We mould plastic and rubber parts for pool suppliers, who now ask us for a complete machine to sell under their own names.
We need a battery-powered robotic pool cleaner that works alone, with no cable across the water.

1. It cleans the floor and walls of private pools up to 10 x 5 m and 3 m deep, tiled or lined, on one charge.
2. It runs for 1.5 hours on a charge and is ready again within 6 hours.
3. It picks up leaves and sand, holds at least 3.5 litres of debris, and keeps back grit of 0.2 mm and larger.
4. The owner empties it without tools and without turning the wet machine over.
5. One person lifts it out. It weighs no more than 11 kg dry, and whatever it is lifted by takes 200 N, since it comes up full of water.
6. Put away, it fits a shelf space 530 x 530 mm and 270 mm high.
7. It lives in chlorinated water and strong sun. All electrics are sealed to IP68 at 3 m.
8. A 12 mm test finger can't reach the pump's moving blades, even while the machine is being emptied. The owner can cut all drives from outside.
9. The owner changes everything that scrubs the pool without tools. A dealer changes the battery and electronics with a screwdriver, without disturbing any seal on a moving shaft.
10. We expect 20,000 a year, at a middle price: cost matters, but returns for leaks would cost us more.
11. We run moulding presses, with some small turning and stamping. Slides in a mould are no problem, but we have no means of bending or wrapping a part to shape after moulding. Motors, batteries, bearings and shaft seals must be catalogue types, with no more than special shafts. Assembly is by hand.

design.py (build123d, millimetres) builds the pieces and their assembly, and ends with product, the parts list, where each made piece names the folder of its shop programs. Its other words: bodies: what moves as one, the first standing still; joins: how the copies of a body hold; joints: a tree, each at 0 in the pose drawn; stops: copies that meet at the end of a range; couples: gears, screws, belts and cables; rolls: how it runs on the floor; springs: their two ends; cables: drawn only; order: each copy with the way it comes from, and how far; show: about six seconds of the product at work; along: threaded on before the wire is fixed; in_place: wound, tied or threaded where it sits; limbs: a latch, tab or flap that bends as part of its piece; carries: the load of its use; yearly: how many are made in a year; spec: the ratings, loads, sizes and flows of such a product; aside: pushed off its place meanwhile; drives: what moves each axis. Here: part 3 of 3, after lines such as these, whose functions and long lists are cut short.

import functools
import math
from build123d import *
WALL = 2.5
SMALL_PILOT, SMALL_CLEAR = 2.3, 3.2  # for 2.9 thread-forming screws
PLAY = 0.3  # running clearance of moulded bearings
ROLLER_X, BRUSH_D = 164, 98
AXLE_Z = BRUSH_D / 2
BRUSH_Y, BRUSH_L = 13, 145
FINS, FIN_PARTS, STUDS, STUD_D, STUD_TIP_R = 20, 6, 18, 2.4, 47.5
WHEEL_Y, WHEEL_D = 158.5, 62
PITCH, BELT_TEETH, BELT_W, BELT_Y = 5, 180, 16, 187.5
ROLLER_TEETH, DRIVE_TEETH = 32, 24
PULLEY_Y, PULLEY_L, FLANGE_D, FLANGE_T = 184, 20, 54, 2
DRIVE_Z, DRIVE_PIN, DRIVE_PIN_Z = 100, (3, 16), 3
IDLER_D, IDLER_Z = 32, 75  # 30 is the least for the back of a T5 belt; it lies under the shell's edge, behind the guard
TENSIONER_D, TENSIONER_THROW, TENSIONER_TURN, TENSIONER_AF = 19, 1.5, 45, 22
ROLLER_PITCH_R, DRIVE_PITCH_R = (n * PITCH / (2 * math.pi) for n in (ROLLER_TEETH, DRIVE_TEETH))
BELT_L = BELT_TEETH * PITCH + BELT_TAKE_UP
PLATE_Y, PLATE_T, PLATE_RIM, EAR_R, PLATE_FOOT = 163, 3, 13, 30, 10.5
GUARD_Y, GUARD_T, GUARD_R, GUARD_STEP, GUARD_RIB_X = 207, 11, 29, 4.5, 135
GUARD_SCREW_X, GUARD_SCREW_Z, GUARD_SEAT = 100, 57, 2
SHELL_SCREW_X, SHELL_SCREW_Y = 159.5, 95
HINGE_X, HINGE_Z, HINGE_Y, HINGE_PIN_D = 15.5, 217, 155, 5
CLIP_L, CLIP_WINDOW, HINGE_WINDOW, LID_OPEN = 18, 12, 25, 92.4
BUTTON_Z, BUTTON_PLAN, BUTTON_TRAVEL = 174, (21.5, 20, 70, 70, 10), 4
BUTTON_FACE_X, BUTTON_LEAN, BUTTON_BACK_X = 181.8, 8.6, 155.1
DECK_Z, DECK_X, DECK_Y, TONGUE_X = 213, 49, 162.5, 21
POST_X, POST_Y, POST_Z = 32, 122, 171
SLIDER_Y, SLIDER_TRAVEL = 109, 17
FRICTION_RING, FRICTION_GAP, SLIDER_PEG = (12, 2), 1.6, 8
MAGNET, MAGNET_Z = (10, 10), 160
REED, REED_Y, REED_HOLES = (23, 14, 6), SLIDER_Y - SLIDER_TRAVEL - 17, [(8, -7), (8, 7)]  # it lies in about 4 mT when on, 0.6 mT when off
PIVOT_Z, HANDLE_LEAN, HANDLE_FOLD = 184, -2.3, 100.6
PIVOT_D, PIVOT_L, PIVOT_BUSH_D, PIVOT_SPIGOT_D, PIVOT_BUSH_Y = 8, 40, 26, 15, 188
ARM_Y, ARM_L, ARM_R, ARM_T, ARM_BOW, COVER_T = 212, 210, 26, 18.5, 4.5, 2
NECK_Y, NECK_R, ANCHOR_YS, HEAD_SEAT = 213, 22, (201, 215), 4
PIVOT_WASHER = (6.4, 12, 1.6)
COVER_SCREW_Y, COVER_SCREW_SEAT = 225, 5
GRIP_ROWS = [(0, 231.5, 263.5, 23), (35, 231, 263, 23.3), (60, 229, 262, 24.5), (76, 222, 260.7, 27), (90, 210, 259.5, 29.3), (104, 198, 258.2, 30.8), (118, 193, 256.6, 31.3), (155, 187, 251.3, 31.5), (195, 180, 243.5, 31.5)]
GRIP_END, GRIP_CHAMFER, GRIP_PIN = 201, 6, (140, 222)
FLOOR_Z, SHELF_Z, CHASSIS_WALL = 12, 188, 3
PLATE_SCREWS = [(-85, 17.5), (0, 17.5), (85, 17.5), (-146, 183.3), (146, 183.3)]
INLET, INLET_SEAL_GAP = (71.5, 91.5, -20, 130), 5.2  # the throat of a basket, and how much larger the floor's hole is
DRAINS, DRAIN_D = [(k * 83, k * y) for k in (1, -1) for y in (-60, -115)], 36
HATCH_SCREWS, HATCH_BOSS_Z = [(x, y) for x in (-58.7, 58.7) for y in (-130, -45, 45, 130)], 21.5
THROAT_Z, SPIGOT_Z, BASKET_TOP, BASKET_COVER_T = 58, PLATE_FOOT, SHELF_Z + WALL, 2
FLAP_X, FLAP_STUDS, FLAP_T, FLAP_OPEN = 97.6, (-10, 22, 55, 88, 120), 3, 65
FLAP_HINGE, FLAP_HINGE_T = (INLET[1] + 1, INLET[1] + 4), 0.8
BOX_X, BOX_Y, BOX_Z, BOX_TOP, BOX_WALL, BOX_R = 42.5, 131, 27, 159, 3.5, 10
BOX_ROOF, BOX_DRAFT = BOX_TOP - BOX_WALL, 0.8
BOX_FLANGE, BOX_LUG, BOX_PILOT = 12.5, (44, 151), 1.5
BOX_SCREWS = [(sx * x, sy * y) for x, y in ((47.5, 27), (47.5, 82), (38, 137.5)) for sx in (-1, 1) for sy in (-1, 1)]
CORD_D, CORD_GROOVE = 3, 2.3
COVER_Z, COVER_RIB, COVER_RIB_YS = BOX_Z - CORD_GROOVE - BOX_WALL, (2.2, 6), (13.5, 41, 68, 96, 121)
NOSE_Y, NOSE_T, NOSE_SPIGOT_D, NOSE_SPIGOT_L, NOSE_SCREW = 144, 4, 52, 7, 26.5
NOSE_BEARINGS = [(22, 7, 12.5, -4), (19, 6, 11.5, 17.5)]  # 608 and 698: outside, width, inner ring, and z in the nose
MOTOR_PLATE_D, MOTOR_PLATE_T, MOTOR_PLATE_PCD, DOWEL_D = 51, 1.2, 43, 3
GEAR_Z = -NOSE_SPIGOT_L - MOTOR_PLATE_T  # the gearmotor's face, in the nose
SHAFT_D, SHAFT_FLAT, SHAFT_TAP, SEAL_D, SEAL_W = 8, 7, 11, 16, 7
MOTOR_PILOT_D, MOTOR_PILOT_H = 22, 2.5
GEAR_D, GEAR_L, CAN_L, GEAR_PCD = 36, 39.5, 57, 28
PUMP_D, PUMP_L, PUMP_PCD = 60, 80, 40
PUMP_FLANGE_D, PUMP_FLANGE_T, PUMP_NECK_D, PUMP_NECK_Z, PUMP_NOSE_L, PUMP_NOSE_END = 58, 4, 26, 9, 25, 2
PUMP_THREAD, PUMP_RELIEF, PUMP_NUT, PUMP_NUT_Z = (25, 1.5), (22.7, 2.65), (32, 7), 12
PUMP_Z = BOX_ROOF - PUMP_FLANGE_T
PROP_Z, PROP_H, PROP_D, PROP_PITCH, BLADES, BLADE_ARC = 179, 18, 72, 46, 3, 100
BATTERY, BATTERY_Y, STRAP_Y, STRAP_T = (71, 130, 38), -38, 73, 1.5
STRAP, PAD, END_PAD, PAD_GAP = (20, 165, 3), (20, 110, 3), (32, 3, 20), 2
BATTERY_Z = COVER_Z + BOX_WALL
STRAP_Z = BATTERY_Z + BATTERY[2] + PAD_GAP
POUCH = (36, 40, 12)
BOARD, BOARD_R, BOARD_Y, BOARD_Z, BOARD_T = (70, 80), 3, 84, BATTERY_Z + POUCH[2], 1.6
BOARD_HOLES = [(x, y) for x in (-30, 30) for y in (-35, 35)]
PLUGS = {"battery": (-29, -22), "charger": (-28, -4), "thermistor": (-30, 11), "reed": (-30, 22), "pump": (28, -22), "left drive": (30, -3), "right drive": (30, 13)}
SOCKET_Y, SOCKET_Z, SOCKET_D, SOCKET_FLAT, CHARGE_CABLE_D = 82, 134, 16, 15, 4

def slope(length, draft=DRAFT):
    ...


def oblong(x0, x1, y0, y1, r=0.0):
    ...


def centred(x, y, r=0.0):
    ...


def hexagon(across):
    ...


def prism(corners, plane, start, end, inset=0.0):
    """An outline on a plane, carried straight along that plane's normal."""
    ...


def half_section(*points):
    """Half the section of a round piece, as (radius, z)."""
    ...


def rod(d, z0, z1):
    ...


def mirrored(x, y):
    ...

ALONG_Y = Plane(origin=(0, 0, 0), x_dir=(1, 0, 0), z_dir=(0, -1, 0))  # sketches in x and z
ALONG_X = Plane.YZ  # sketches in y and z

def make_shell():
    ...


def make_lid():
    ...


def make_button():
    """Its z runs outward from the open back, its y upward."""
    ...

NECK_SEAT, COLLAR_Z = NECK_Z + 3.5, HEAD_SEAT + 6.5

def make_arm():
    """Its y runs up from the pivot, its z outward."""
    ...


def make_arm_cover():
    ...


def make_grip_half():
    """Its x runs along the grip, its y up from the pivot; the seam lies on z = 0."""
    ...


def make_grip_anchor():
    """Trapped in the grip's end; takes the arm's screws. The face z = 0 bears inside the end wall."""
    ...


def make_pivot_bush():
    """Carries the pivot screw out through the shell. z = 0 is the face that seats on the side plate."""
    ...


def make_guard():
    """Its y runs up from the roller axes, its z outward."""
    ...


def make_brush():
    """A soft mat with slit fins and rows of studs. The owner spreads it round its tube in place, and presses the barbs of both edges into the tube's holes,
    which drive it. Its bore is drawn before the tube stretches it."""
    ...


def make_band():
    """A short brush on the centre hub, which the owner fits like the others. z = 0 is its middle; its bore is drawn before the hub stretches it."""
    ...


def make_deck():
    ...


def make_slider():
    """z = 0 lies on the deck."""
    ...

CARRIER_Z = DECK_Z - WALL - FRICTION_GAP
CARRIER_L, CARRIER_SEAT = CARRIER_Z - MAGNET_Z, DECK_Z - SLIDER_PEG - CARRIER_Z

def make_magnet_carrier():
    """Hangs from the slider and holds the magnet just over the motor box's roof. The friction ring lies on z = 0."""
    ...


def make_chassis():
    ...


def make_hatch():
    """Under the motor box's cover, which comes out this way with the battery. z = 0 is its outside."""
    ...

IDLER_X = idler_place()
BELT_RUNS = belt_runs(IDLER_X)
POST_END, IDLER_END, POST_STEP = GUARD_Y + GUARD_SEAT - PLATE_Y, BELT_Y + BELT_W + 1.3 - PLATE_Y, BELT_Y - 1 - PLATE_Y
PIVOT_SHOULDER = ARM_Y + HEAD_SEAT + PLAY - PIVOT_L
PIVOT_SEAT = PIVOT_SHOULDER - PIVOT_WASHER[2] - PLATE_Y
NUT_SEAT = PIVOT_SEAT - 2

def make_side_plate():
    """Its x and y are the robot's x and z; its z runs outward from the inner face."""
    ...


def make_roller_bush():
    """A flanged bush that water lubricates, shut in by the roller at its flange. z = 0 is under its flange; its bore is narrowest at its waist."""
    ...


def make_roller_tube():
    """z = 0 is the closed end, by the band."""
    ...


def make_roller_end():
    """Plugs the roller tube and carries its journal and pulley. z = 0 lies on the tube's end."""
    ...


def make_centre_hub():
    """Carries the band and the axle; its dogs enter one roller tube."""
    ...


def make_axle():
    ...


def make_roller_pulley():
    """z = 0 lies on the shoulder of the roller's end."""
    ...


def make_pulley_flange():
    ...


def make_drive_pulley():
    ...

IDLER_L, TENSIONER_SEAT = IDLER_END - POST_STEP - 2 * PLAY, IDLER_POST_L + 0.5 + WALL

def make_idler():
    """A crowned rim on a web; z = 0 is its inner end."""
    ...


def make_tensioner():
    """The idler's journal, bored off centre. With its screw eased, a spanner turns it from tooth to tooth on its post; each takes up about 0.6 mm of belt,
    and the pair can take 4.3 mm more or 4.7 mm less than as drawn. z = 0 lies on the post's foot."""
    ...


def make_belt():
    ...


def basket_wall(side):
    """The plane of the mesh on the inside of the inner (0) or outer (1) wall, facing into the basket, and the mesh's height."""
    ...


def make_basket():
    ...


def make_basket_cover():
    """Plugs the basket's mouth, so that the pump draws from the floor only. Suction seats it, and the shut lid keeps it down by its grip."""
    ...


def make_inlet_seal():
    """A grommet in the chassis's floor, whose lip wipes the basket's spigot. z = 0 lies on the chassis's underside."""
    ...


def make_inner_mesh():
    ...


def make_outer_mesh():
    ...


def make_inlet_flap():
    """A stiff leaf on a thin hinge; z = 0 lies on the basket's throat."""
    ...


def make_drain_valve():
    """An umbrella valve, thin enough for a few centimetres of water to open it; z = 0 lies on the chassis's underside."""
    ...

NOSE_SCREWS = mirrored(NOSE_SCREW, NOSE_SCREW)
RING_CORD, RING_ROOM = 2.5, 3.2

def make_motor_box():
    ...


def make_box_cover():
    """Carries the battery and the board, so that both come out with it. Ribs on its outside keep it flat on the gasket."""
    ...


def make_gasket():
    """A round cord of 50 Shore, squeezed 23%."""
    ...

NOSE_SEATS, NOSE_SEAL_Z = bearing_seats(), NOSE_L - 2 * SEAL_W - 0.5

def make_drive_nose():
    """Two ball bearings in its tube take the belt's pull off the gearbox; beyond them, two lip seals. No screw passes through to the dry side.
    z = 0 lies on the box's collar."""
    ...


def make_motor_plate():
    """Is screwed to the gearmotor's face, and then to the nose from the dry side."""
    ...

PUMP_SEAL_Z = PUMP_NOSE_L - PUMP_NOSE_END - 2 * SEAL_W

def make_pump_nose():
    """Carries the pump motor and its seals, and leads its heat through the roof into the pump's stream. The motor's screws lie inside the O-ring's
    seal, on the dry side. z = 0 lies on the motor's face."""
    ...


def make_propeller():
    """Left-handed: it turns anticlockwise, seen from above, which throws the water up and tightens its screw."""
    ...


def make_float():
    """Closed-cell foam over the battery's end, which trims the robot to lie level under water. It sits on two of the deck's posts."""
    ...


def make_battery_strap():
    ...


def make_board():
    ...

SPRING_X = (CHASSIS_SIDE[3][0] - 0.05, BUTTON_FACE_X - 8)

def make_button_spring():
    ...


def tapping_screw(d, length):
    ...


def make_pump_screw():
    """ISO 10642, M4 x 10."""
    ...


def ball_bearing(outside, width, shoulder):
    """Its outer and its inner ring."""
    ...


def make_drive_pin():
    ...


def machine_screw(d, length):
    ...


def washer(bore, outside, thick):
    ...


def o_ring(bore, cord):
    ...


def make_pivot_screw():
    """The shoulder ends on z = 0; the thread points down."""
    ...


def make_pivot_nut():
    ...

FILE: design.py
def make_lip_seal():
    """The open side, with the garter spring, faces +z."""
    r, h = SHAFT_D / 2, (SEAL_D - SHAFT_D) / 2
    section = [(0.93, 0), (1, 0.1), (1, 0.9), (0.93, 1), (0.78, 1), (0.75, 0.95), (0.75, 0.28), (0.45, 0.28), (0.4, 0.45), (0.55, 0.62), (0.55, 0.8), (0.4, 0.95), (0.3, 0.95), (0, 0.72), (0.25, 0.28), (0.3, 0)]
    with BuildPart() as seal:
        revolve(half_section(*[(r + a * h, b * SEAL_W) for a, b in section]), Axis.Z)
    return seal.part


def motor_can(d, length, pcd, screw):
    """A motor's outside: its face lies on z = 0, its two terminals stand on its back."""
    with BuildPart() as can:
        add(rod(d, -length, 0))
        chamfer(can.edges().filter_by(GeomType.CIRCLE), 0.6)
        add([rod(MOTOR_PILOT_D, 0, MOTOR_PILOT_H), rod(11, -length - 2, -length)])
        add(rod(d + 1, -0.4 * length - 0.6, -0.4 * length) - rod(d - 0.8, -length, 0), mode=Mode.SUBTRACT)
        with PolarLocations(pcd / 2, 4, 45):
            add(rod(screw, -8, 0), mode=Mode.SUBTRACT)
        add(rod(SHAFT_D + 0.1, -20, MOTOR_PILOT_H), mode=Mode.SUBTRACT)
        with Locations(*[(k * d / 3, 0, -length - 2) for k in (-1, 1)]):
            Box(0.6, 3.2, 4)
    return can.part


def motor_shaft(end, key):
    """Stainless, hardened and ground under the seals, and tapped M4 in its end. key: the flat or the cross hole."""
    with BuildPart() as shaft:
        add(rod(SHAFT_D, -19.9, end))
        chamfer(shaft.edges().group_by(Axis.Z)[-1], 0.6)
        add([key, rod(4, end - SHAFT_TAP, end)], mode=Mode.SUBTRACT)
    return shaft.part


DRIVE_SHAFT_END, PUMP_SHAFT_END = PULLEY_Y + PULLEY_L - 3.3 - NOSE_Y - GEAR_Z, PROP_Z + PROP_H - 0.3 - PUMP_Z


def make_gearmotor():
    return motor_can(GEAR_D, GEAR_L + CAN_L, GEAR_PCD, 3)


def make_gearmotor_shaft():
    return motor_shaft(DRIVE_SHAFT_END, ALONG_Y * rod(DRIVE_PIN[0], -SHAFT_D, SHAFT_D).translate((0, PULLEY_Y + DRIVE_PIN_Z - NOSE_Y - GEAR_Z, 0)))


def make_pump_motor():
    return motor_can(PUMP_D, PUMP_L, PUMP_PCD, 4)


def make_pump_shaft():
    return motor_shaft(PUMP_SHAFT_END, prism(oblong(SHAFT_FLAT - SHAFT_D / 2, SHAFT_D, -SHAFT_D, SHAFT_D), Plane.XY, PROP_Z - PUMP_Z, PUMP_SHAFT_END))


def soft_block(size, r):
    with BuildPart() as block:
        Box(*size, align=(Align.CENTER, Align.CENTER, Align.MIN))
        fillet(block.edges().filter_by(Axis.X), r)
    return block.part


def make_reed_sensor():
    """The contact lies along y in the body; z = 0 is the face that lies on the wall."""
    long, wide, high = REED
    with BuildPart() as sensor:
        add([prism(centred(high / 2, long / 2), Plane.XY, -high, 0), prism(oblong(0, wide - high / 2, -long / 2, long / 2, 1.5), Plane.XY, -high / 2, 0)])
        with Locations(*REED_HOLES):
            add(rod(SMALL_CLEAR, -high, 0), mode=Mode.SUBTRACT)
    return sensor.part


def panel_nut(d, across, thick):
    with BuildPart() as nut:
        add(prism(hexagon(across), Plane.XY, 0, thick))
        add(rod(d, 0, thick), mode=Mode.SUBTRACT)
    return nut.part


SOCKET_TAIL = -12  # where its moulded-on lead leaves


def make_socket():
    """M12 A-coded to IEC 61076-2-101, mounted from behind; z = 0 is its flange's seat, with an O-ring in it."""
    with BuildPart() as socket:
        add([rod(SOCKET_D, 0, 10), rod(20, -3, 0), rod(14, SOCKET_TAIL, -3)])
        add(prism(oblong(-9, 9, SOCKET_FLAT - SOCKET_D / 2, 9), Plane.XY, 0, 10), mode=Mode.SUBTRACT)
        add(rod(12, 2, 10) - rod(8.4, 2, 10), mode=Mode.SUBTRACT)
        with PolarLocations(2.75, 4, 45):
            add(rod(1.1, 4, 10), mode=Mode.SUBTRACT)
    return socket.part


def make_socket_cap():
    with BuildPart() as cap:
        add([rod(15, 0, 4), rod(12, -6, 0)])
        add(rod(9, -6, 0.5), mode=Mode.SUBTRACT)
    return cap.part


def make_magnet():
    with BuildPart() as magnet:
        add(rod(MAGNET[0], 0, MAGNET[1]))
        chamfer(magnet.edges().filter_by(GeomType.CIRCLE), 0.2)
    return magnet.part


# Placing. Each side of the robot is the other one, turned half round.

SIDES = [Rot(0, 0, 0), Rot(0, 0, 180)]  # right side and front end first
FLIP = Rot(180, 0, 0)
HANDLE = Pos(0, 0, PIVOT_Z) * Rot(0, HANDLE_LEAN, 0)
TO_ROLLER = BELT_RUNS[0][2] * BELT_RUNS[0][4] / 2 + BELT_RUNS[0][5] - BELT_RUNS[1][2] * BELT_RUNS[1][4] + BELT_RUNS[1][5]  # along the belt, from the top of the drive pulley
_, _, _, ROLLER_HEADING, ROLLER_WRAP, _ = BELT_RUNS[2]
IN_MESH = math.degrees(-(TO_ROLLER + ROLLER_PITCH_R * ROLLER_WRAP / 2) % (BELT_L / BELT_TEETH) / ROLLER_PITCH_R - ROLLER_HEADING + ROLLER_WRAP / 2) % (360 / ROLLER_TEETH)
TOOTH_LAG = min((IN_MESH + 360 * k / ROLLER_TEETH for k in range(4)), key=lambda a: abs(math.remainder(a, 360 / FINS)))  # the rollers are in mesh, and stand on a fin


def outward(x, y, z):
    """On each side, y from the middle, with z pointing out."""
    return [side * Pos(x, -y, z) * Rot(90, 0, 0) for side in SIDES]


def fore_and_aft(x, y, z):
    """Right front, right rear, left rear, left front."""
    return [p for pair in zip(outward(x, y, z), outward(-x, y, z)) for p in pair]


def on_rollers(y):
    return [p * Rot(0, 0, k * TOOTH_LAG) for p, k in zip(fore_and_aft(ROLLER_X, y, AXLE_Z), (-1, 1, -1, 1))]


def bolt_circle(place, pcd, z, start=45):
    return [place * Rot(0, 0, start + 90 * k) * Pos(pcd / 2, 0, z) for k in range(4)]


def on_buttons(x):
    return [side * Pos(x, 0, BUTTON_Z) * ALONG_X.location for side in SIDES]


NOSES, PUMP = outward(0, NOSE_Y, DRIVE_Z), Pos(0, 0, PUMP_Z)
ARMS = [HANDLE * p for p in outward(0, ARM_Y, 0)]
TENSIONERS = [p * Rot(0, 0, k * TENSIONER_TURN) for p, k in zip(fore_and_aft(IDLER_X, PLATE_Y + POST_STEP, IDLER_Z), (1, -1, 1, -1))]  # at their middle setting
CARRIER = Pos(0, SLIDER_Y, CARRIER_Z)
GEARMOTORS = [p * Pos(0, 0, GEAR_Z) for p in NOSES]
BOARD_PLACE, PACK, REED_PLACE = Pos(0, BOARD_Y, BOARD_Z), Pos(0, BATTERY_Y, BATTERY_Z), Pos(0, REED_Y, BOX_ROOF)
SOCKET_PLACE = Pos(BOX_WALL + slope(SOCKET_Z - BOX_Z, BOX_DRAFT) - BOX_X, SOCKET_Y, SOCKET_Z) * Rot(0, BOX_DRAFT, 0) * Rot(0, 0, 180) * ALONG_X.location  # square to the wall

if __name__ == "__main__":
    lid, button, spring, arm, arm_cover, grip, anchor = make_lid(), make_button(), make_button_spring(), make_arm(), make_arm_cover(), make_grip_half(), make_grip_anchor()
    plate, guard, pivot_bush, roller_bush = make_side_plate(), make_guard(), make_pivot_bush(), make_roller_bush()
    brush, tube, wheel, hub, band, axle = make_brush(), make_roller_tube(), make_roller_end(), make_centre_hub(), make_band(), make_axle()
    pulley, flange, drive_pulley, idler, tensioner, belt = make_roller_pulley(), make_pulley_flange(), make_drive_pulley(), make_idler(), make_tensioner(), make_belt()
    basket, inner_mesh, outer_mesh, flap, valve = make_basket(), make_inner_mesh(), make_outer_mesh(), make_inlet_flap(), make_drain_valve()
    basket_cover, inlet_seal, motor_plate, end_pad = make_basket_cover(), make_inlet_seal(), make_motor_plate(), soft_block(END_PAD, 0.3)

    nose, gearmotor, gearmotor_shaft, seal, pivot_screw, pivot_nut = make_drive_nose(), make_gearmotor(), make_gearmotor_shaft(), make_lip_seal(), make_pivot_screw(), make_pivot_nut()
    short, long, medium, small, tiny = tapping_screw(4.2, 13), tapping_screw(4.2, 16), tapping_screw(3.5, 16), tapping_screw(2.9, 9.5), tapping_screw(2.2, 9.5)
    m3, m4, washer_12, pivot_washer, pump_screw, drive_pin = machine_screw(3, 6), machine_screw(4, 10), washer(4.3, 12, 1), washer(*PIVOT_WASHER), make_pump_screw(), make_drive_pin()
    (outer_608, inner_608), (outer_698, inner_698), nose_ring = *[ball_bearing(*sizes[:3]) for sizes in NOSE_BEARINGS], o_ring(NOSE_SPIGOT_D, RING_CORD)
    assembly = Compound(children=[
        Pos(0, 0, 0) * make_chassis(),  # Chassis-1
        *[Pos(x, y, FLOOR_Z) * FLIP * valve for x, y in DRAINS],  # Drain valve
        *[side * Pos(0, 0, FLOOR_Z) * inlet_seal for side in SIDES],  # Inlet seal
        Pos(0, 0, FLOOR_Z) * make_hatch(),  # Hatch-1
        *[Pos(x, y, FLOOR_Z) * FLIP * small for x, y in HATCH_SCREWS],  # Hatch screw
        *[p * plate for p in outward(0, PLATE_Y, 0)],  # Side plate
        *[p * Pos(x, z) * long for p in outward(0, PLATE_Y + PLATE_T, 0) for x, z in PLATE_SCREWS],  # Plate screw
        *[p * roller_bush for p in fore_and_aft(ROLLER_X, PLATE_Y, AXLE_Z)],  # Roller bush
        Pos(0, 0, 0) * make_motor_box(),  # Motor box-1
        *[Pos(x, y, BOX_Z + BOX_WALL + 0.5) * short for x, y in mirrored(*BOX_LUG)],  # Box screw
        Pos(0, 0, 0) * make_box_cover(),  # Box cover-1
        Pos(0, 0, BOX_Z - CORD_GROOVE / 2) * make_gasket(),  # Gasket-1
        *[Pos(x, y, COVER_Z) * FLIP * medium for x, y in BOX_SCREWS],  # Cover screw
        PACK * soft_block(BATTERY, 9),  # Battery-1
        *[PACK * Pos(0, k * (BATTERY[1] + END_PAD[1]) / 2, (BATTERY[2] - END_PAD[2]) / 2) * end_pad for k in (-1, 1)],  # Battery end pad
        Pos(0, BATTERY_Y, STRAP_Z) * make_battery_strap(),  # Battery strap-1
        Pos(0, BATTERY_Y, STRAP_Z - PAD[2]) * soft_block(PAD, 0.5),  # Battery pad-1
        *[Pos(0, BATTERY_Y + y, STRAP_Z + STRAP_T) * short for y in (-STRAP_Y, STRAP_Y)],  # Strap screw
        Pos(0, BOARD_Y, BATTERY_Z) * soft_block(POUCH, 2),  # Desiccant-1
        BOARD_PLACE * make_board(),  # Board-1
        *[BOARD_PLACE * Pos(x, y, BOARD_T) * small for x, y in BOARD_HOLES],  # Board screw
        REED_PLACE * make_reed_sensor(),  # Reed sensor-1
        *[REED_PLACE * Pos(x, y, -REED[2] / 2) * FLIP * small for x, y in REED_HOLES],  # Reed sensor screw
        SOCKET_PLACE * make_socket(),  # Charging socket-1
        SOCKET_PLACE * Pos(0, 0, BOX_WALL) * panel_nut(SOCKET_D, 19, 3),  # Socket nut-1
        SOCKET_PLACE * Pos(0, 0, 10) * make_socket_cap(),  # Socket cap-1
        *[p * nose for p in NOSES],  # Drive nose
        *[p * Pos(0, 0, -RING_ROOM / 2) * nose_ring for p in NOSES],  # Nose O-ring
        *[p * Pos(x, z, NOSE_T) * short for p in NOSES for x, z in NOSE_SCREWS],  # Nose screw
        *[p * Pos(0, 0, NOSE_BEARINGS[0][3]) * outer_608 for p in NOSES],  # Gearbox bearing
        *[p * Pos(0, 0, NOSE_BEARINGS[0][3]) * inner_608 for p in NOSES],  # Gearbox bearing ring
        *[p * Pos(0, 0, NOSE_BEARINGS[1][3]) * outer_698 for p in NOSES],  # Pulley bearing
        *[p * Pos(0, 0, NOSE_BEARINGS[1][3]) * inner_698 for p in NOSES],  # Pulley bearing ring
        *[p * gearmotor for p in GEARMOTORS],  # Gearmotor
        *[p * gearmotor_shaft for p in GEARMOTORS],  # Gearmotor shaft
        *[p * motor_plate for p in GEARMOTORS],  # Motor plate
        *[q * m3 for p in GEARMOTORS for q in bolt_circle(p, GEAR_PCD, MOTOR_PLATE_T)],  # Gearmotor screw
        *[q * FLIP * small for p in GEARMOTORS for q in bolt_circle(p, MOTOR_PLATE_PCD, 0, 0)],  # Motor plate screw
        *[p * Pos(0, 0, z + k * SEAL_W) * seal for p, z in ((NOSES[0], NOSE_SEAL_Z), (NOSES[1], NOSE_SEAL_Z), (PUMP, PUMP_SEAL_Z)) for k in (0, 1)],  # Lip seal
        PUMP * make_pump_nose(),  # Pump nose-1
        PUMP * Pos(0, 0, PUMP_FLANGE_T + RING_ROOM / 2) * o_ring(PUMP_NECK_D, RING_CORD),  # Pump O-ring-1
        PUMP * Pos(0, 0, PUMP_NUT_Z) * panel_nut(PUMP_THREAD[0], *PUMP_NUT),  # Pump nut-1
        PUMP * make_pump_motor(),  # Pump motor-1
        PUMP * make_pump_shaft(),  # Pump motor shaft-1
        *[p * pump_screw for p in bolt_circle(PUMP, PUMP_PCD, PUMP_FLANGE_T - 0.12)],  # Pump screw
        Pos(0, 0, PROP_Z) * make_propeller(),  # Propeller-1
        *[side * Pos(0, -PULLEY_Y - DRIVE_PIN_Z, DRIVE_Z - DRIVE_PIN[1] / 2) * drive_pin for side in SIDES],  # Drive pin
        *[p * drive_pulley for p in outward(0, PULLEY_Y, DRIVE_Z)],  # Drive pulley
        *[p * washer_12 for p in (*outward(0, PULLEY_Y + PULLEY_L - 3, DRIVE_Z), Pos(0, 0, PROP_Z + PROP_H))],  # Shaft washer
        *[p * m4 for p in (*outward(0, PULLEY_Y + PULLEY_L - 2, DRIVE_Z), Pos(0, 0, PROP_Z + PROP_H + 1))],  # Shaft screw
        *[p * belt for p in outward(0, BELT_Y, 0)],  # Belt
        *[p * idler for p in fore_and_aft(IDLER_X, PLATE_Y + POST_STEP + PLAY, IDLER_Z)],  # Idler
        *[p * tensioner for p in TENSIONERS],  # Tensioner
        *[p * Pos(0, TENSIONER_THROW, TENSIONER_SEAT) * short for p in TENSIONERS],  # Tensioner screw
        *[p * hub for p in on_rollers(0)[::2]],  # Centre hub
        *[p * band for p in on_rollers(0)[::2]],  # Band
        *[p * axle for p in on_rollers(0)[::2]],  # Axle
        *[p * tube for p in on_rollers(BRUSH_Y)],  # Roller tube
        *[p * brush for p in on_rollers(BRUSH_Y)],  # Brush
        *[p * wheel for p in on_rollers(WHEEL_Y)],  # Roller end
        *[p * pulley for p in on_rollers(PULLEY_Y)],  # Roller pulley
        *[p * flange for p in on_rollers(PULLEY_Y + PULLEY_L)],  # Pulley flange
        *[p * long for p in on_rollers(PULLEY_Y + PULLEY_L + FLANGE_T)],  # Pulley screw
        *[p * guard for p in outward(0, GUARD_Y, AXLE_Z)],  # Guard
        *[p * long for p in fore_and_aft(GUARD_SCREW_X, GUARD_Y + GUARD_SEAT + WALL, GUARD_SCREW_Z)],  # Guard screw
        Pos(0, 0, 0) * make_shell(),  # Shell-1
        *[Pos(x, y, SHELF_Z + WALL) * short for x, y in mirrored(SHELL_SCREW_X, SHELL_SCREW_Y)],  # Shell screw
        *[p * button for p in on_buttons(BUTTON_BACK_X)],  # Button
        *[p * spring for p in on_buttons(SPRING_X[0])],  # Button spring
        *[p * pivot_bush for p in outward(0, PIVOT_BUSH_Y, PIVOT_Z)],  # Pivot bush
        *[HANDLE * side * ALONG_X.location * grip for side in SIDES],  # Grip half
        *[HANDLE * p * anchor for p in outward(0, GRIP_END - WALL, 0)],  # Grip anchor
        *[p * arm for p in ARMS],  # Arm
        *[p * Pos(0, y, NECK_SEAT) * long for p in ARMS for y in ANCHOR_YS],  # Arm screw
        *[p * pivot_screw for p in outward(0, PIVOT_SHOULDER, PIVOT_Z)],  # Pivot screw
        *[p * pivot_washer for p in outward(0, PLATE_Y + PIVOT_SEAT, PIVOT_Z)],  # Pivot washer
        *[p * FLIP * pivot_nut for p in outward(0, PLATE_Y + NUT_SEAT, PIVOT_Z)],  # Pivot nut
        *[p * arm_cover for p in ARMS],  # Arm cover
        *[p * Pos(0, COVER_SCREW_Y, COVER_SCREW_SEAT) * tiny for p in ARMS],  # Arm cover screw
        Pos(0, 0, 0) * make_deck(),  # Deck-1
        *[Pos(x, y, POST_Z + WALL) * short for x, y in mirrored(POST_X, POST_Y)],  # Deck screw
        Pos(0, 0, BOX_TOP) * make_float(),  # Float-1
        Pos(0, SLIDER_Y, DECK_Z) * make_slider(),  # Slider-1
        CARRIER * Pos(0, 0, FRICTION_GAP / 2) * o_ring(*FRICTION_RING),  # Friction ring-1
        CARRIER * make_magnet_carrier(),  # Magnet carrier-1
        CARRIER * Pos(0, 0, CARRIER_SEAT - 2) * FLIP * small,  # Slider screw-1
        CARRIER * Pos(0, 0, -CARRIER_L) * make_magnet(),  # Magnet-1
        *[side * basket for side in SIDES],  # Basket
        *[side * basket_wall(0)[0].location * inner_mesh for side in SIDES],  # Inner mesh
        *[side * basket_wall(1)[0].location * outer_mesh for side in SIDES],  # Outer mesh
        *[side * Pos(0, 0, THROAT_Z) * flap for side in SIDES],  # Inlet flap
        *[side * basket_cover for side in SIDES],  # Basket cover
        *[side * lid for side in SIDES],  # Lid
    ])


# The product

WHITE, BLUE, BLACK, PALE, STEEL = "white plastic", "#1aa7f0 plastic", "black plastic", "#d3dde4 plastic", "stainless steel"
POM, FILLED = "acetal (POM)", "PP-GF30"
MADE = {
    "Shell": ("ASA", WHITE), "Lid": ("ASA", BLUE), "Button": ("ASA", BLUE), "Button spring": ("stainless steel 316", STEEL), "Guard": ("ASA", BLUE),
    "Arm": ("ASA", BLUE), "Arm cover": ("ASA", BLUE), "Grip half": ("ASA", WHITE), "Grip anchor": (FILLED, BLACK), "Pivot bush": (POM, BLACK),
    "Deck": ("ASA", PALE), "Slider": ("ASA", PALE), "Magnet carrier": ("ABS", BLACK), "Float": ("foam", "white"),
    "Chassis": ("ABS", BLACK), "Hatch": ("ABS", BLACK), "Side plate": ("ABS", BLACK), "Roller bush": ("HDPE", WHITE), "Drain valve": ("rubber EPDM", "black rubber"), "Inlet seal": ("rubber EPDM", "black rubber"),
    "Brush": ("TPE", "black rubber"), "Band": ("TPE", "black rubber"), "Roller tube": ("ABS", BLACK), "Centre hub": ("ABS", BLACK), "Roller end": (POM, WHITE), "Axle": ("stainless steel 316", STEEL),
    "Roller pulley": (POM, WHITE), "Pulley flange": (POM, WHITE), "Drive pulley": (POM, WHITE), "Idler": (POM, WHITE), "Tensioner": ("HDPE", WHITE),
    "Basket": ("PP", PALE), "Basket cover": ("PP", PALE), "Inner mesh": ("PP", WHITE), "Outer mesh": ("PP", WHITE), "Inlet flap": ("rubber EPDM", "black rubber"),
    "Motor box": (FILLED, "dark grey plastic"), "Box cover": (FILLED, "dark grey plastic"), "Drive nose": (FILLED, "dark grey plastic"), "Gasket": ("rubber EPDM", "black rubber"),
    "Motor plate": ("galvanised steel DX51D", "zinc steel"), "Pump nose": ("aluminium 6061-T6", "dark grey aluminium"),
    "Propeller": (FILLED, BLACK), "Battery strap": ("stainless steel 316", STEEL), "Board": ("FR4", "green"),
}
STANDARD = {
    "TAPPING 4.2x13": ["Box screw", "Strap screw", "Nose screw", "Shell screw", "Deck screw", "Tensioner screw"],
    "TAPPING 4.2x16": ["Plate screw", "Pulley screw", "Guard screw", "Arm screw"],
    "TAPPING 3.5x16": ["Cover screw"], "TAPPING 2.9x9.5": ["Board screw", "Slider screw", "Hatch screw", "Motor plate screw", "Reed sensor screw"], "TAPPING 2.2x9.5": ["Arm cover screw"],
    "ISO7045 M3x6": ["Gearmotor screw"], "ISO10642 M4x10": ["Pump screw"], "ISO7045 M4x10": ["Shaft screw"],  # with a locking patch on their threads, which their names leave out
    "ISO7040 M6": ["Pivot nut"], "ISO7089 M6": ["Pivot washer"], "ISO2338 3x16": ["Drive pin"],
}


def bought(name, material, finish, grams, *threads):
    return {"bought": name, "material": material, "finish": finish, "grams": grams, **({"threads": list(threads)} if threads else {})}


def thread(male, d, pitch, z0, z1, x=0.0, y=0.0):
    return {"male": male, "d": d, "pitch": pitch, "from": [x, y, z0], "to": [x, y, z1]}


def face_threads(d, pitch, pcd):
    return [thread(False, d, pitch, 0, -8, x, y) for x, y in mirrored(pcd / 8 ** 0.5, pcd / 8 ** 0.5)]


GEARMOTOR = "planetary gear motor 36 mm, 24 V, 60 rpm, 3 N m, with a long hardened stainless shaft, cross-drilled and tapped to order"
PUMP_MOTOR = "brushed DC motor 60 mm, 24 V, 80 W, 3000 rpm, with a hardened stainless shaft, flatted and tapped to order"
SOCKET = "circular connector M12 A, 4 pins, panel, rear mount, 4 A, IP68, with a moulded-on lead"
BOUGHT = {
    "Gearmotor": bought(GEARMOTOR, "steel", "zinc steel", 380, *face_threads(3, 0.5, GEAR_PCD)),
    "Gearmotor shaft": bought(GEARMOTOR, STEEL, STEEL, 30, thread(False, 4, 0.7, DRIVE_SHAFT_END, DRIVE_SHAFT_END - SHAFT_TAP)),
    "Pump motor": bought(PUMP_MOTOR, "steel", "zinc steel", 780, *face_threads(4, 0.7, PUMP_PCD)),
    "Pump motor shaft": bought(PUMP_MOTOR, STEEL, STEEL, 24, thread(False, 4, 0.7, PUMP_SHAFT_END, PUMP_SHAFT_END - SHAFT_TAP)),
    "Battery": bought("lithium-ion battery pack 7S2P, 25.2 V, 6 Ah, with protection board and thermistor", "PVC", "#2458b8 plastic", 720),
    "Belt": bought("timing belt T5, 16 wide, endless, 900 long, 180 teeth, aramid cords", "TPU", "#f0921e plastic", 35),
    "Lip seal": bought("rotary shaft seal 8 x 16 x 7, pressure type, 3 bar at 3000 rpm, FKM, stainless spring, packed with silicone grease", "rubber FKM", "black rubber", 2),  # the grease between each pair feeds both lips
    "Pump nut": bought("nylon locknut M25 x 1.5, as for a cable gland", "PA6", BLACK, 3, thread(False, *PUMP_THREAD, 0, PUMP_NUT[1])),
    "Reed sensor": bought("reed sensor 23 x 14 x 6, normally open, 20 to 25 AT, 100 V, 0.5 A, with flying leads", "PA6", BLACK, 4),
    "Charging socket": bought(SOCKET, "PA6", BLACK, 22, thread(True, 16, 1.5, 0, 10), thread(False, 12, 1, 10, 2)),
    "Socket nut": bought(SOCKET, STEEL, STEEL, 3, thread(False, 16, 1.5, 0, 3)),
    "Socket cap": bought("screw cap for an M12 socket, IP68", "PA6", BLACK, 1, thread(True, 12, 1, 0, -6)),
    "Desiccant": bought("silica gel pouch, 10 g", "felt", "white", 11),  # beads in a fleece bag
    "Battery pad": bought("self-adhesive foam strip 20 x 3, 110 long", "foam", "black", 1),
    "Battery end pad": bought("self-adhesive foam strip 20 x 3, 32 long", "foam", "black", 0.3),
    "Pivot screw": bought("shoulder screw 8 x 40, M6, ISO 7379, stainless A4", STEEL, STEEL, 23, thread(True, 6, 1, -2.6, -11)),
    "Shaft washer": bought("large washer ISO7093 M4, 12 x 1, stainless A4", STEEL, STEEL, 0.8),
    "Nose O-ring": {"bought": "ORING 52x2.5", "material": "rubber EPDM"},
    "Pump O-ring": {"bought": "ORING 26x2.5", "material": "rubber EPDM"},
    "Friction ring": {"bought": "ORING 12x2", "material": "rubber EPDM"},  # 50 Shore, so that about 10 N moves the slider
    **{name + part: {"bought": size} for name, size in (("Gearbox bearing", "BEARING 608"), ("Pulley bearing", "BEARING 698")) for part in ("", " ring")},
    "Magnet": bought("hard ferrite disc magnet 10 x 10, Y30, magnetised along its axis", "ferrite", "dark grey", 3.8),  # a ceramic, which pool water doesn't attack
}


def copies(names, *numbers):
    return [f"{name}-{n}" for name in names.split(", ") for n in numbers]


def first(count, start=1):
    return range(start, start + count)


def put(names, way=None, travel=0):
    return {"put": names, **({"from": list(way), "travel": travel} if way else {})}


def group(name, way, travel, *steps):
    return [{"group": name, "steps": list(steps)}, put(["@" + name], way, travel)]


def hinge(name, at, axis, **words):
    return {"name": name, "type": "hinge", "on": "frame", "moves": name, "at": list(at), "axis": list(axis), **words}


def slide(name, at, axis, span, **words):
    return {**hinge(name, at, axis, range=span, **words), "type": "slide"}


def cable(d, colour, *points):
    """A lead that leaves and arrives along its first and last legs."""
    legs = [(Vector(b) - Vector(a)).normalized() for a, b in zip(points, points[1:])]
    ways = [legs[0], *(legs[0] if k == 0 else legs[-1] if k == len(legs) - 2 else (legs[k] + legs[k + 1]).normalized() for k in range(len(legs) - 1)), legs[-1]]
    return {"d": d, "finish": colour + " rubber", "through": [["frame", list(p), [round(v, 3) for v in way]] for p, way in zip(points, ways)]}


def from_pack(x):
    return [(x, PACK_END + y, BATTERY_Z + BATTERY[2] / 2) for y in (0, 6)]


def slack(x, *bends):
    """Loops of lead beside the left gearmotor, which let the box's cover be stood beside the hatch with its plugs in view.
    Each bend is y and z of its apex, and its radius, negative where it bulges toward -y."""
    return [(x, y + dy, z + dz) for y, z, r in bends for dy, dz in ((-r, abs(r)), (0, 0), (-r, -abs(r)))]


def into(plug, offset=0.0):
    """The last leg of a lead, down into its plug on the board."""
    x, y = PLUGS[plug]
    return [(x, BOARD_Y + y + offset, BOARD_Z + height) for height in (13, 8)]


UP, DOWN, ACROSS = (0, 0, 1), (0, 0, -1), (0, 1, 0)
LEAN_BACK = tuple(Vector(-1, 0, 0).rotate(Axis.Y, HANDLE_LEAN))
HANDS = [(1, "right", (0, -1, 0)), (2, "left", (0, 1, 0))]  # copy number, name, the way out
ENDS = [(1, "front", 1), (2, "rear", -1)]
CORNERS = [(1, "right", "front"), (2, "right", "rear"), (3, "left", "rear"), (4, "left", "front")]
FOLDED = {1: HANDLE_FOLD - HANDLE_LEAN, -1: -HANDLE_FOLD - HANDLE_LEAN}
POLES = [(1, "red"), (-1, "black")]
TERMINAL_Y, PUMP_TERMINAL_Z, PACK_END = NOSE_Y + GEAR_Z - GEAR_L - CAN_L - 2.5, PUMP_Z - PUMP_L - 3, BATTERY_Y + BATTERY[1] / 2
LANE_X = PUMP_D / 2 + 4  # the gap between the pump motor and the box's wall


def unlatched(end, k):
    """The handle is folded to the other end, so one lid opens at a time."""
    return {"handle": FOLDED[-k], f"{end} button": -BUTTON_TRAVEL}


def drive_unit(n, out):
    """The shaft is pressed in against a tube that reaches the outer bearing's inner ring through the empty seal seat; the seals follow, over a fitting sleeve."""
    back, four = tuple(-v for v in out), first(4, 4 * n - 3)
    motor = group(f"gearmotor {n}", back, 90, put(copies("Gearmotor, Gearmotor shaft", n)), put(copies("Motor plate", n), out, 80), put(copies("Gearmotor screw", *four), out, 20))
    return group(f"drive unit {n}", out, 130, put(copies("Drive nose", n)), put(copies("Pulley bearing, Pulley bearing ring", n), back, 40), put(copies("Gearbox bearing, Gearbox bearing ring", n), back, 20),
                 put(copies("Nose O-ring", n), back, 15), *motor, put(copies("Motor plate screw", *four), back, 110),
                 put(copies("Lip seal", 2 * n - 1), out, 40), put(copies("Lip seal", 2 * n), out, 40)) + [put(copies("Nose screw", *four), out, 50)]


def pump_unit():
    return group("pump unit", DOWN, 190, put(["Pump nose-1"]), put(["Lip seal-6"], DOWN, 30), put(["Lip seal-5"], DOWN, 30), put(copies("Pump motor, Pump motor shaft", 1), DOWN, 60),
                 put(copies("Pump screw", *first(4)), UP, 30), put(["Pump O-ring-1"], UP, 50)) + [put(["Pump nut-1"], UP, 40)]


def box_cover():
    return group("cover", DOWN, 60, put(["Box cover-1"]), put(["Desiccant-1"], UP, 50), put(["Board-1"], UP, 50), put(copies("Board screw", *first(4)), UP, 40),
                 *group("pack", UP, 50, put(["Battery-1"]), put(["Battery end pad-1"], (0, -1, 0), 5), put(["Battery end pad-2"], ACROSS, 5)),
                 *group("strap", UP, 10, put(["Battery strap-1"]), put(["Battery pad-1"], DOWN, 5)), put(copies("Strap screw", 1, 2), UP, 20), put(["Gasket-1"], UP, 50)) + [put(copies("Cover screw", *first(12)), DOWN, 25)]


def side_plate(n, out):
    back = tuple(-v for v in out)
    return group(f"side plate {n}", out, 70, put(copies("Side plate", n)), put(copies("Roller bush", 2 * n - 1, 2 * n), back, 30),
                 put(copies("Pivot nut", n), back, 20)) + [put(copies("Plate screw", *first(5, 5 * n - 4)), out, 30)]


def roller(n, out):
    """The roller whose hub is copy n; its halves are the copies 2n - 1, at that hub's dogs, and 6 - 2n."""
    halves = [step for k, way in ((2 * n - 1, out), (6 - 2 * n, tuple(-v for v in out))) for step in
              group(f"roller half {k}", way, 190, put(copies("Roller tube", k)), put(copies("Roller end", k), way, 20))]
    return group(f"roller {n}", (0, 1, 0), 420, put(copies("Centre hub", n)), put(copies("Axle", n), out, 200), *halves)


def belt_drive(n, out):
    both = (2 * n - 1, 2 * n)
    return [put(copies("Drive pin", n), DOWN, 100), put(copies("Drive pulley", n), out, 30), put(copies("Shaft washer", n), out, 10), put(copies("Shaft screw", n), out, 20), put(copies("Roller pulley", *both), out, 30),
            put(copies("Belt", n), out, 30), *[put(copies(name, *both), out, 30) for name in ("Idler", "Tensioner", "Tensioner screw", "Pulley flange", "Pulley screw")],
            put(copies("Guard", n), out, 20), put(copies("Guard screw", *both), out, 30)]


def filter_basket(n, k):
    return group(f"basket {n}", UP, 230, put(copies("Basket", n)), *[{"put": copies(name, n), "path": [[k * aside, 0, 0], [0, 0, 180]]} for name, aside in (("Inner mesh", 3), ("Outer mesh", -12))],
                 put(copies("Inlet flap", n), UP, 200), put(copies("Basket cover", n), UP, 50))


product = {
    "name": "Robotic pool cleaner",
    "yearly": 20000,
    "pieces": {
        **{name: {"folder": name.lower().replace(" ", "_"), "material": material, "finish": finish} for name, (material, finish) in MADE.items()},
        **{name: {"bought": size, "material": "stainless steel 316", "finish": STEEL} for size, names in STANDARD.items() for name in names},
        **BOUGHT,
    },
    "bodies": {
        "frame": ["Chassis-1"],
        **{f"{hand} drive": copies("Gearmotor shaft, Gearbox bearing ring, Pulley bearing ring, Drive pin, Drive pulley, Shaft washer, Shaft screw", n) for n, hand, _ in HANDS},
        **{f"{hand} {end} roller": copies("Roller tube, Brush, Roller end, Roller pulley, Pulley flange, Pulley screw", n) + (copies("Centre hub, Band, Axle", (n + 1) // 2) if n % 2 else []) for n, hand, end in CORNERS},
        **{f"{hand} {end} idler": copies("Idler", n) for n, hand, end in CORNERS},
        "propeller": ["Pump motor shaft-1", "Propeller-1", "Shaft washer-3", "Shaft screw-3"],
        "handle": copies("Grip half, Grip anchor, Arm, Arm cover, Arm cover screw", 1, 2) + copies("Arm screw", *first(4)),
        **{f"{end} lid": copies("Lid", n) for n, end, _ in ENDS},
        **{f"{end} button": copies("Button", n) for n, end, _ in ENDS},
        **{f"{end} basket": copies("Basket, Basket cover, Inner mesh, Outer mesh, Inlet flap", n) for n, end, _ in ENDS},
        "switch": copies("Slider, Friction ring, Magnet carrier, Slider screw, Magnet", 1),
    },
    "joins": [
        ["Grip half-1", "Grip half-2", "weld"],  # ultrasonic, on the energy directors; then leak-tested
        ["Magnet-1", "Magnet carrier-1", "glue"], ["Battery pad-1", "Battery strap-1", "glue"], *[[f"Battery end pad-{n}", "Battery-1", "glue"] for n in (1, 2)],
        *[[f"{a}-{n}", f"{b}-{n}", how] for n in (1, 2) for a, b, how in (("Arm cover", "Arm", "snap"), ("Inner mesh", "Basket", "weld"), ("Outer mesh", "Basket", "weld"), ("Inlet flap", "Basket", "snap"), ("Basket cover", "Basket", "rests"))],
        *[[f"{name} bearing{part}-{n}", f"{seat}-{n}", "press"] for n in (1, 2) for name in ("Gearbox", "Pulley") for part, seat in (("", "Drive nose"), (" ring", "Gearmotor shaft"))],
        *[[name, "Chassis-1", "snap"] for name in copies("Drain valve", *first(4)) + copies("Inlet seal", 1, 2)],
        *[[f"{a}-{n}", b, "snap"] for n in (1, 2) for a, b in (("Lid", "Deck-1"), ("Button", "Chassis-1"))],  # they snap in, but then turn or slide, so these are no fixed joins
        *[[f"{a}-{n}", f"{b}-{n}", "press"] for a, b, count in (("Brush", "Roller tube", 4), ("Band", "Centre hub", 2)) for n in first(count)],
        *[[f"Lip seal-{n}", seat, "press"] for n, seat in enumerate(copies("Drive nose", 1, 1, 2, 2) + copies("Pump nose", 1, 1), 1)],
    ],
    "joints": [
        *[hinge(f"{hand} drive", (0, out[1] * PULLEY_Y, DRIVE_Z), ACROSS) for _, hand, out in HANDS],
        *[hinge(f"{hand} {end} roller", p.position, ACROSS) for (_, hand, end), p in zip(CORNERS, fore_and_aft(ROLLER_X, PLATE_Y + 10, AXLE_Z))],
        *[hinge(f"{hand} {end} idler", p.position, ACROSS) for (_, hand, end), p in zip(CORNERS, fore_and_aft(IDLER_X, BELT_Y + BELT_W / 2, IDLER_Z))],
        hinge("propeller", (0, 0, PROP_Z), UP),
        hinge("handle", (0, 0, PIVOT_Z), ACROSS, range=[FOLDED[-1], FOLDED[1]], holds_by="posed"),  # under water its float holds it up
        *[slide(f"{end} button", (k * BUTTON_BACK_X, 0, BUTTON_Z), (k, 0, 0), [-BUTTON_TRAVEL, 0]) for _, end, k in ENDS],
        *[hinge(f"{end} lid", (k * HINGE_X, 0, HINGE_Z), (0, -k, 0), range=[0, LID_OPEN], after=unlatched(end, k), holds_by="hand") for _, end, k in ENDS],
        *[slide(f"{end} basket", (k * 96, 0, SHELF_Z), UP, [0, 220], comes_out=True, holds_by="hand", after={**unlatched(end, k), f"{end} lid": LID_OPEN}) for _, end, k in ENDS],
        slide("switch", (0, SLIDER_Y, DECK_Z), ACROSS, [-SLIDER_TRAVEL, 0], holds_by=["Friction ring-1", "Deck-1"]),
    ],
    "stops": [
        *[{"joint": "handle", "at": FOLDED[k], "between": [f"Grip half-{n}", "Shell-1"]} for n, _, k in ENDS],
        *[{"joint": f"{end} lid", "at": at, "between": [f"Lid-{n}", "Shell-1"]} for n, end, _ in ENDS for at in (0, LID_OPEN)],
        *[{"joint": f"{end} button", "at": at, "between": [f"Button-{n}", "Chassis-1"]} for n, end, _ in ENDS for at in (-BUTTON_TRAVEL, 0)],
        *[{"joint": "switch", "at": at, "between": ["Slider-1", "Deck-1"]} for at in (-SLIDER_TRAVEL, 0)],
    ],
    "couples": [{"follows": f"{hand} {end} {body}", "drive": f"{hand} drive", "between": [f"{name}-{n}", f"Drive pulley-{(n + 1) // 2}"], "belt": f"Belt-{(n + 1) // 2}", "crossed": body == "idler"}
                for n, hand, end in CORNERS for body, name in (("roller", "Roller pulley"), ("idler", "Idler"))],
    "rolls": {"along": [1, 0, 0], "wheels": [[f"{hand} {end} roller", f"Brush-{n}"] for n, hand, end in CORNERS], "driven_by": "right front roller"},  # all four are driven
    "limbs": [{"name": f"{end} flap", "of": f"Inlet flap-{n}", "box": [[INLET[0] - 3, INLET[2] - 4, -0.1], [sum(FLAP_HINGE) / 2, INLET[3] + 4, FLAP_T + 0.1]],
               "at": [k * sum(FLAP_HINGE) / 2, 0, THROAT_Z + FLAP_HINGE_T / 2], "axis": [0, k, 0], "range": [0, FLAP_OPEN]} for n, end, k in ENDS],
    "springs": [{"copy": f"Button spring-{n}", "from": ["frame", [k * SPRING_X[0], 0, BUTTON_Z]], "to": [f"{end} button", [k * SPRING_X[1], 0, BUTTON_Z]]} for n, end, k in ENDS],
    "drives": [
        *[{"joint": f"{hand} drive", "by": copies("Gearmotor, Gearmotor shaft", n), "rated": 3, "peak": 4.5, "speed": 360} for n, hand, _ in HANDS],
        {"joint": "propeller", "by": ["Pump motor-1", "Pump motor shaft-1"], "rated": 0.25, "peak": 0.4, "speed": 18000},
    ],
    # Rails: the pack, 25.2 V (29.4 V full), through a 10 A fuse and a transistor that the reed sensor turns on; from it, or from the charger, 5 V, 10 mA,
    # and 3.3 V, 15 mA. The slider is drawn at off. Pushed inward, its magnet closes the reed sensor; pushed back, it cuts all drives.
    # Each gearmotor (1.4 A, limited to 2.2 A) hangs on a DRV8870, the pump motor (4 A, started softly, cut off at 6.5 A) on a transistor. All three have a
    # shunt that the controller reads, the pump's through an INA180: a gearmotor that stays at its limit for 2 s is reversed, and after three tries all
    # stops, as it does when the propeller runs in air. An MPU-6050 on the board gives pitch and heading. The controller's program is not part of this design.
    # The socket takes a 29.4 V, 1.5 A charger, through a 3 A fuse, a transistor and a diode. Two comparators, which need no program, keep that transistor
    # off unless the pack's thermistor shows 0 to 45 C; the controller reads it too, and learns from a divider that the charger is plugged in.
    # The seven plugs are all different, so no lead fits another's socket.
    "cables": [
        *[cable(2.2, colour, *from_pack(-29 - 1.3 * k), (-29 - 1.3 * k, 44, 54), (-29 - 1.3 * k, 54 + k, 60 + k), *into("battery", 2.5 * k)) for k, colour in POLES],
        *[cable(1.1, "white", *from_pack(-22 - 0.8 * k), (-22 - 0.8 * k, 50, 54), (-22 - 0.8 * k, 84, 57), *into("thermistor", k)) for k, _ in POLES],
        *[cable(1.1, "grey", (-k, REED_Y - REED[0] / 2, BOX_ROOF - 3), (-k, 56, BOX_ROOF - 3), (-10 - k, 47, 146), *slack(-21 - 0.7 * k, (45, 123, -11), (120, 97, 11), (48, 73, -10)), (-24 - k, 94, 63),
                *into("reed", 0.75 * k)) for k, _ in POLES],
        *[cable(2, colour, (k * PUMP_D / 3, 1, PUMP_TERMINAL_Z), (k * PUMP_D / 3, 7, PUMP_TERMINAL_Z), (9 + 13 * k, 20, PUMP_TERMINAL_Z), (24 + 2 * k, 36, 70), (27 + 1.2 * k, 45, 84), (27 + 1.2 * k, 45, 128),
                (27 + 1.2 * k, 54, 137), (27 + 1.2 * k, 62 + k, 128), *into("pump", 2 * k)) for k, colour in POLES],
        *[cable(1.6, colour, (k * GEAR_D / 3, TERMINAL_Y, DRIVE_Z + 1), (k * GEAR_D / 3, TERMINAL_Y, DRIVE_Z + 7), (9 + 8 * k, 40, 125), (18 + k, 60, 141), *slack(22 + k, (120, 131, 11)), (29 + k, 88, 112), (30 + k, 81 + k, 96),
                *into("left drive", 1.25 * k)) for k, colour in POLES],
        *[cable(1.6, colour, (k * GEAR_D / 3, -TERMINAL_Y, DRIVE_Z + 1), (k * GEAR_D / 3, -TERMINAL_Y, DRIVE_Z + 7), (16 + 6 * k, -36, 123 - k), (LANE_X, -16, 126 - k), (LANE_X, 20, 128 - k), (LANE_X + k, 70, 126),
                *slack(LANE_X + k, (121, 104, 14)), (32 + k, 97 + k, 76), *into("right drive", 2.5 * k)) for k, colour in POLES],
        cable(CHARGE_CABLE_D, "black", *[tuple((SOCKET_PLACE * Pos(0, 0, SOCKET_TAIL - z)).position) for z in (0, 12)], (2, 97, 134), (-13, 113, 134), (-30, 114, 116), *slack(-30, (46, 86, -14)), (-29, 75, 65), *into("charger")),
    ],

    "order": [
        put(["Chassis-1"]), put(copies("Drain valve", *first(4)) + copies("Inlet seal", 1, 2), DOWN, 10),
        *group("motor unit", UP, 200,
               put(["Motor box-1"]), put(["Reed sensor-1"], DOWN, 140), put(copies("Reed sensor screw", 1, 2), DOWN, 140),
               {"put": ["Charging socket-1"], "path": [[15, 0, 0], [0, 0, -130]]}, put(["Socket nut-1"], (-1, 0, 0), 15), put(["Socket cap-1"], (-1, 0, 0), 15),
               *pump_unit(), *[step for n, _, out in HANDS for step in drive_unit(n, out)], *box_cover()),
        put(copies("Box screw", *first(4)), UP, 180),
        *side_plate(1, HANDS[0][2]), *[step for n, _, out in HANDS for step in roller(n, out)], *side_plate(2, HANDS[1][2]),
        *[step for n, _, out in HANDS for step in belt_drive(n, out)],
        put(["Shell-1"], UP, 150), put(copies("Shell screw", *first(4)), UP, 40),
        *[step for n, _, k in ENDS for step in (put(copies("Button spring", n), (k, 0, 0), 50), put(copies("Button", n), (k, 0, 0), 50))],
        *[put([name], UP, 80) for name in ("Propeller-1", "Shaft washer-3", "Shaft screw-3")],
        *group("deck", UP, 80, put(["Deck-1"]), put(["Slider-1"], UP, 15), put(["Friction ring-1"], DOWN, 10), put(["Magnet carrier-1"], DOWN, 10), put(["Slider screw-1"], DOWN, 70), put(["Magnet-1"], DOWN, 15),
               put(["Float-1"], DOWN, 60)),
        put(copies("Deck screw", *first(4)), UP, 90),
        *[step for n, _, k in ENDS for step in filter_basket(n, k)],
        *[{**put(copies("Lid", n), UP, 40), "aside": {f"Button-{n}": [-k * BUTTON_TRAVEL, 0, 0]}} for n, _, k in ENDS],
        *[put(copies(name, n), out, 50) for n, _, out in HANDS for name in ("Pivot washer", "Pivot bush")],
        *group("handle", UP, 120, put(["Grip half-1"]), put(copies("Grip anchor", 1, 2), LEAN_BACK, 25), put(["Grip half-2"], LEAN_BACK, 25),
               *[step for n, _, out in HANDS for step in (put(copies("Arm", n), out, 10), put(copies("Arm screw", 2 * n - 1, 2 * n), out, 45))]),
        *[put(copies(name, n), out, travel) for n, _, out in HANDS for name, travel in (("Pivot screw", 75), ("Arm cover", 25), ("Arm cover screw", 30))],
        put(["Hatch-1"], DOWN, 15), put(copies("Hatch screw", *first(8)), DOWN, 15),
        {"put": copies("Brush", *first(4)) + copies("Band", 1, 2), "in_place": "wound"},  # last, as the owner changes them
    ],
    "carries": [{"on": copies("Basket", 1, 2), "newtons": 40}],  # wet leaves and sand
    "show": [
        {"move": {"switch": -SLIDER_TRAVEL}, "seconds": 0.3},
        {"move": {"right drive": 360, "left drive": 360, "propeller": 2160, "front flap": 40, "rear flap": 40}, "seconds": 2, "steady": True},
        {"move": {"right drive": 0, "left drive": 0, "propeller": 4320}, "seconds": 1.5, "steady": True},
        {"move": {"switch": 0, "front flap": 0, "rear flap": 0, "handle": FOLDED[-1]}, "seconds": 0.9},
        {"move": {"front button": -BUTTON_TRAVEL}, "seconds": 0.3},
        {"move": {"front lid": LID_OPEN}, "seconds": 0.8},
        {"move": {"front basket": 150}, "seconds": 0.8},
    ],
    "spec": {
        "grams": 8800,
        "volts": 25.2, "watts": 170, "run_hours": 1.5,  # all three motors at their rating; it cleans on about 70 W
        "ip": 68,  # of the motor box and the socket; all else is meant to flood
        "work": [{"drive": "right drive", "by": "motor", "out": "right front roller", "travel": 270, "newtons": 1500, "rated": 3000}],
        "flows": [{"of": "water", "bar": 0.05, "in": [k * (INLET[0] + 10), k * 55, SPIGOT_Z + 1], "out": [25, 0, DECK_Z - 2], "open": {f"{end} flap": FLAP_OPEN}} for _, end, k in ENDS],
        "loads": [{"on": "Grip half-1", "newtons": 200, "way": list(UP), "at": [0, 0, PIVOT_Z + GRIP_ROWS[0][1]]},  # lifted out, full of water
                  {"in": "Motor box-1", "bar": 0.3}],  # 3 m deep; the pressure is outside the box, not in it
    },
}
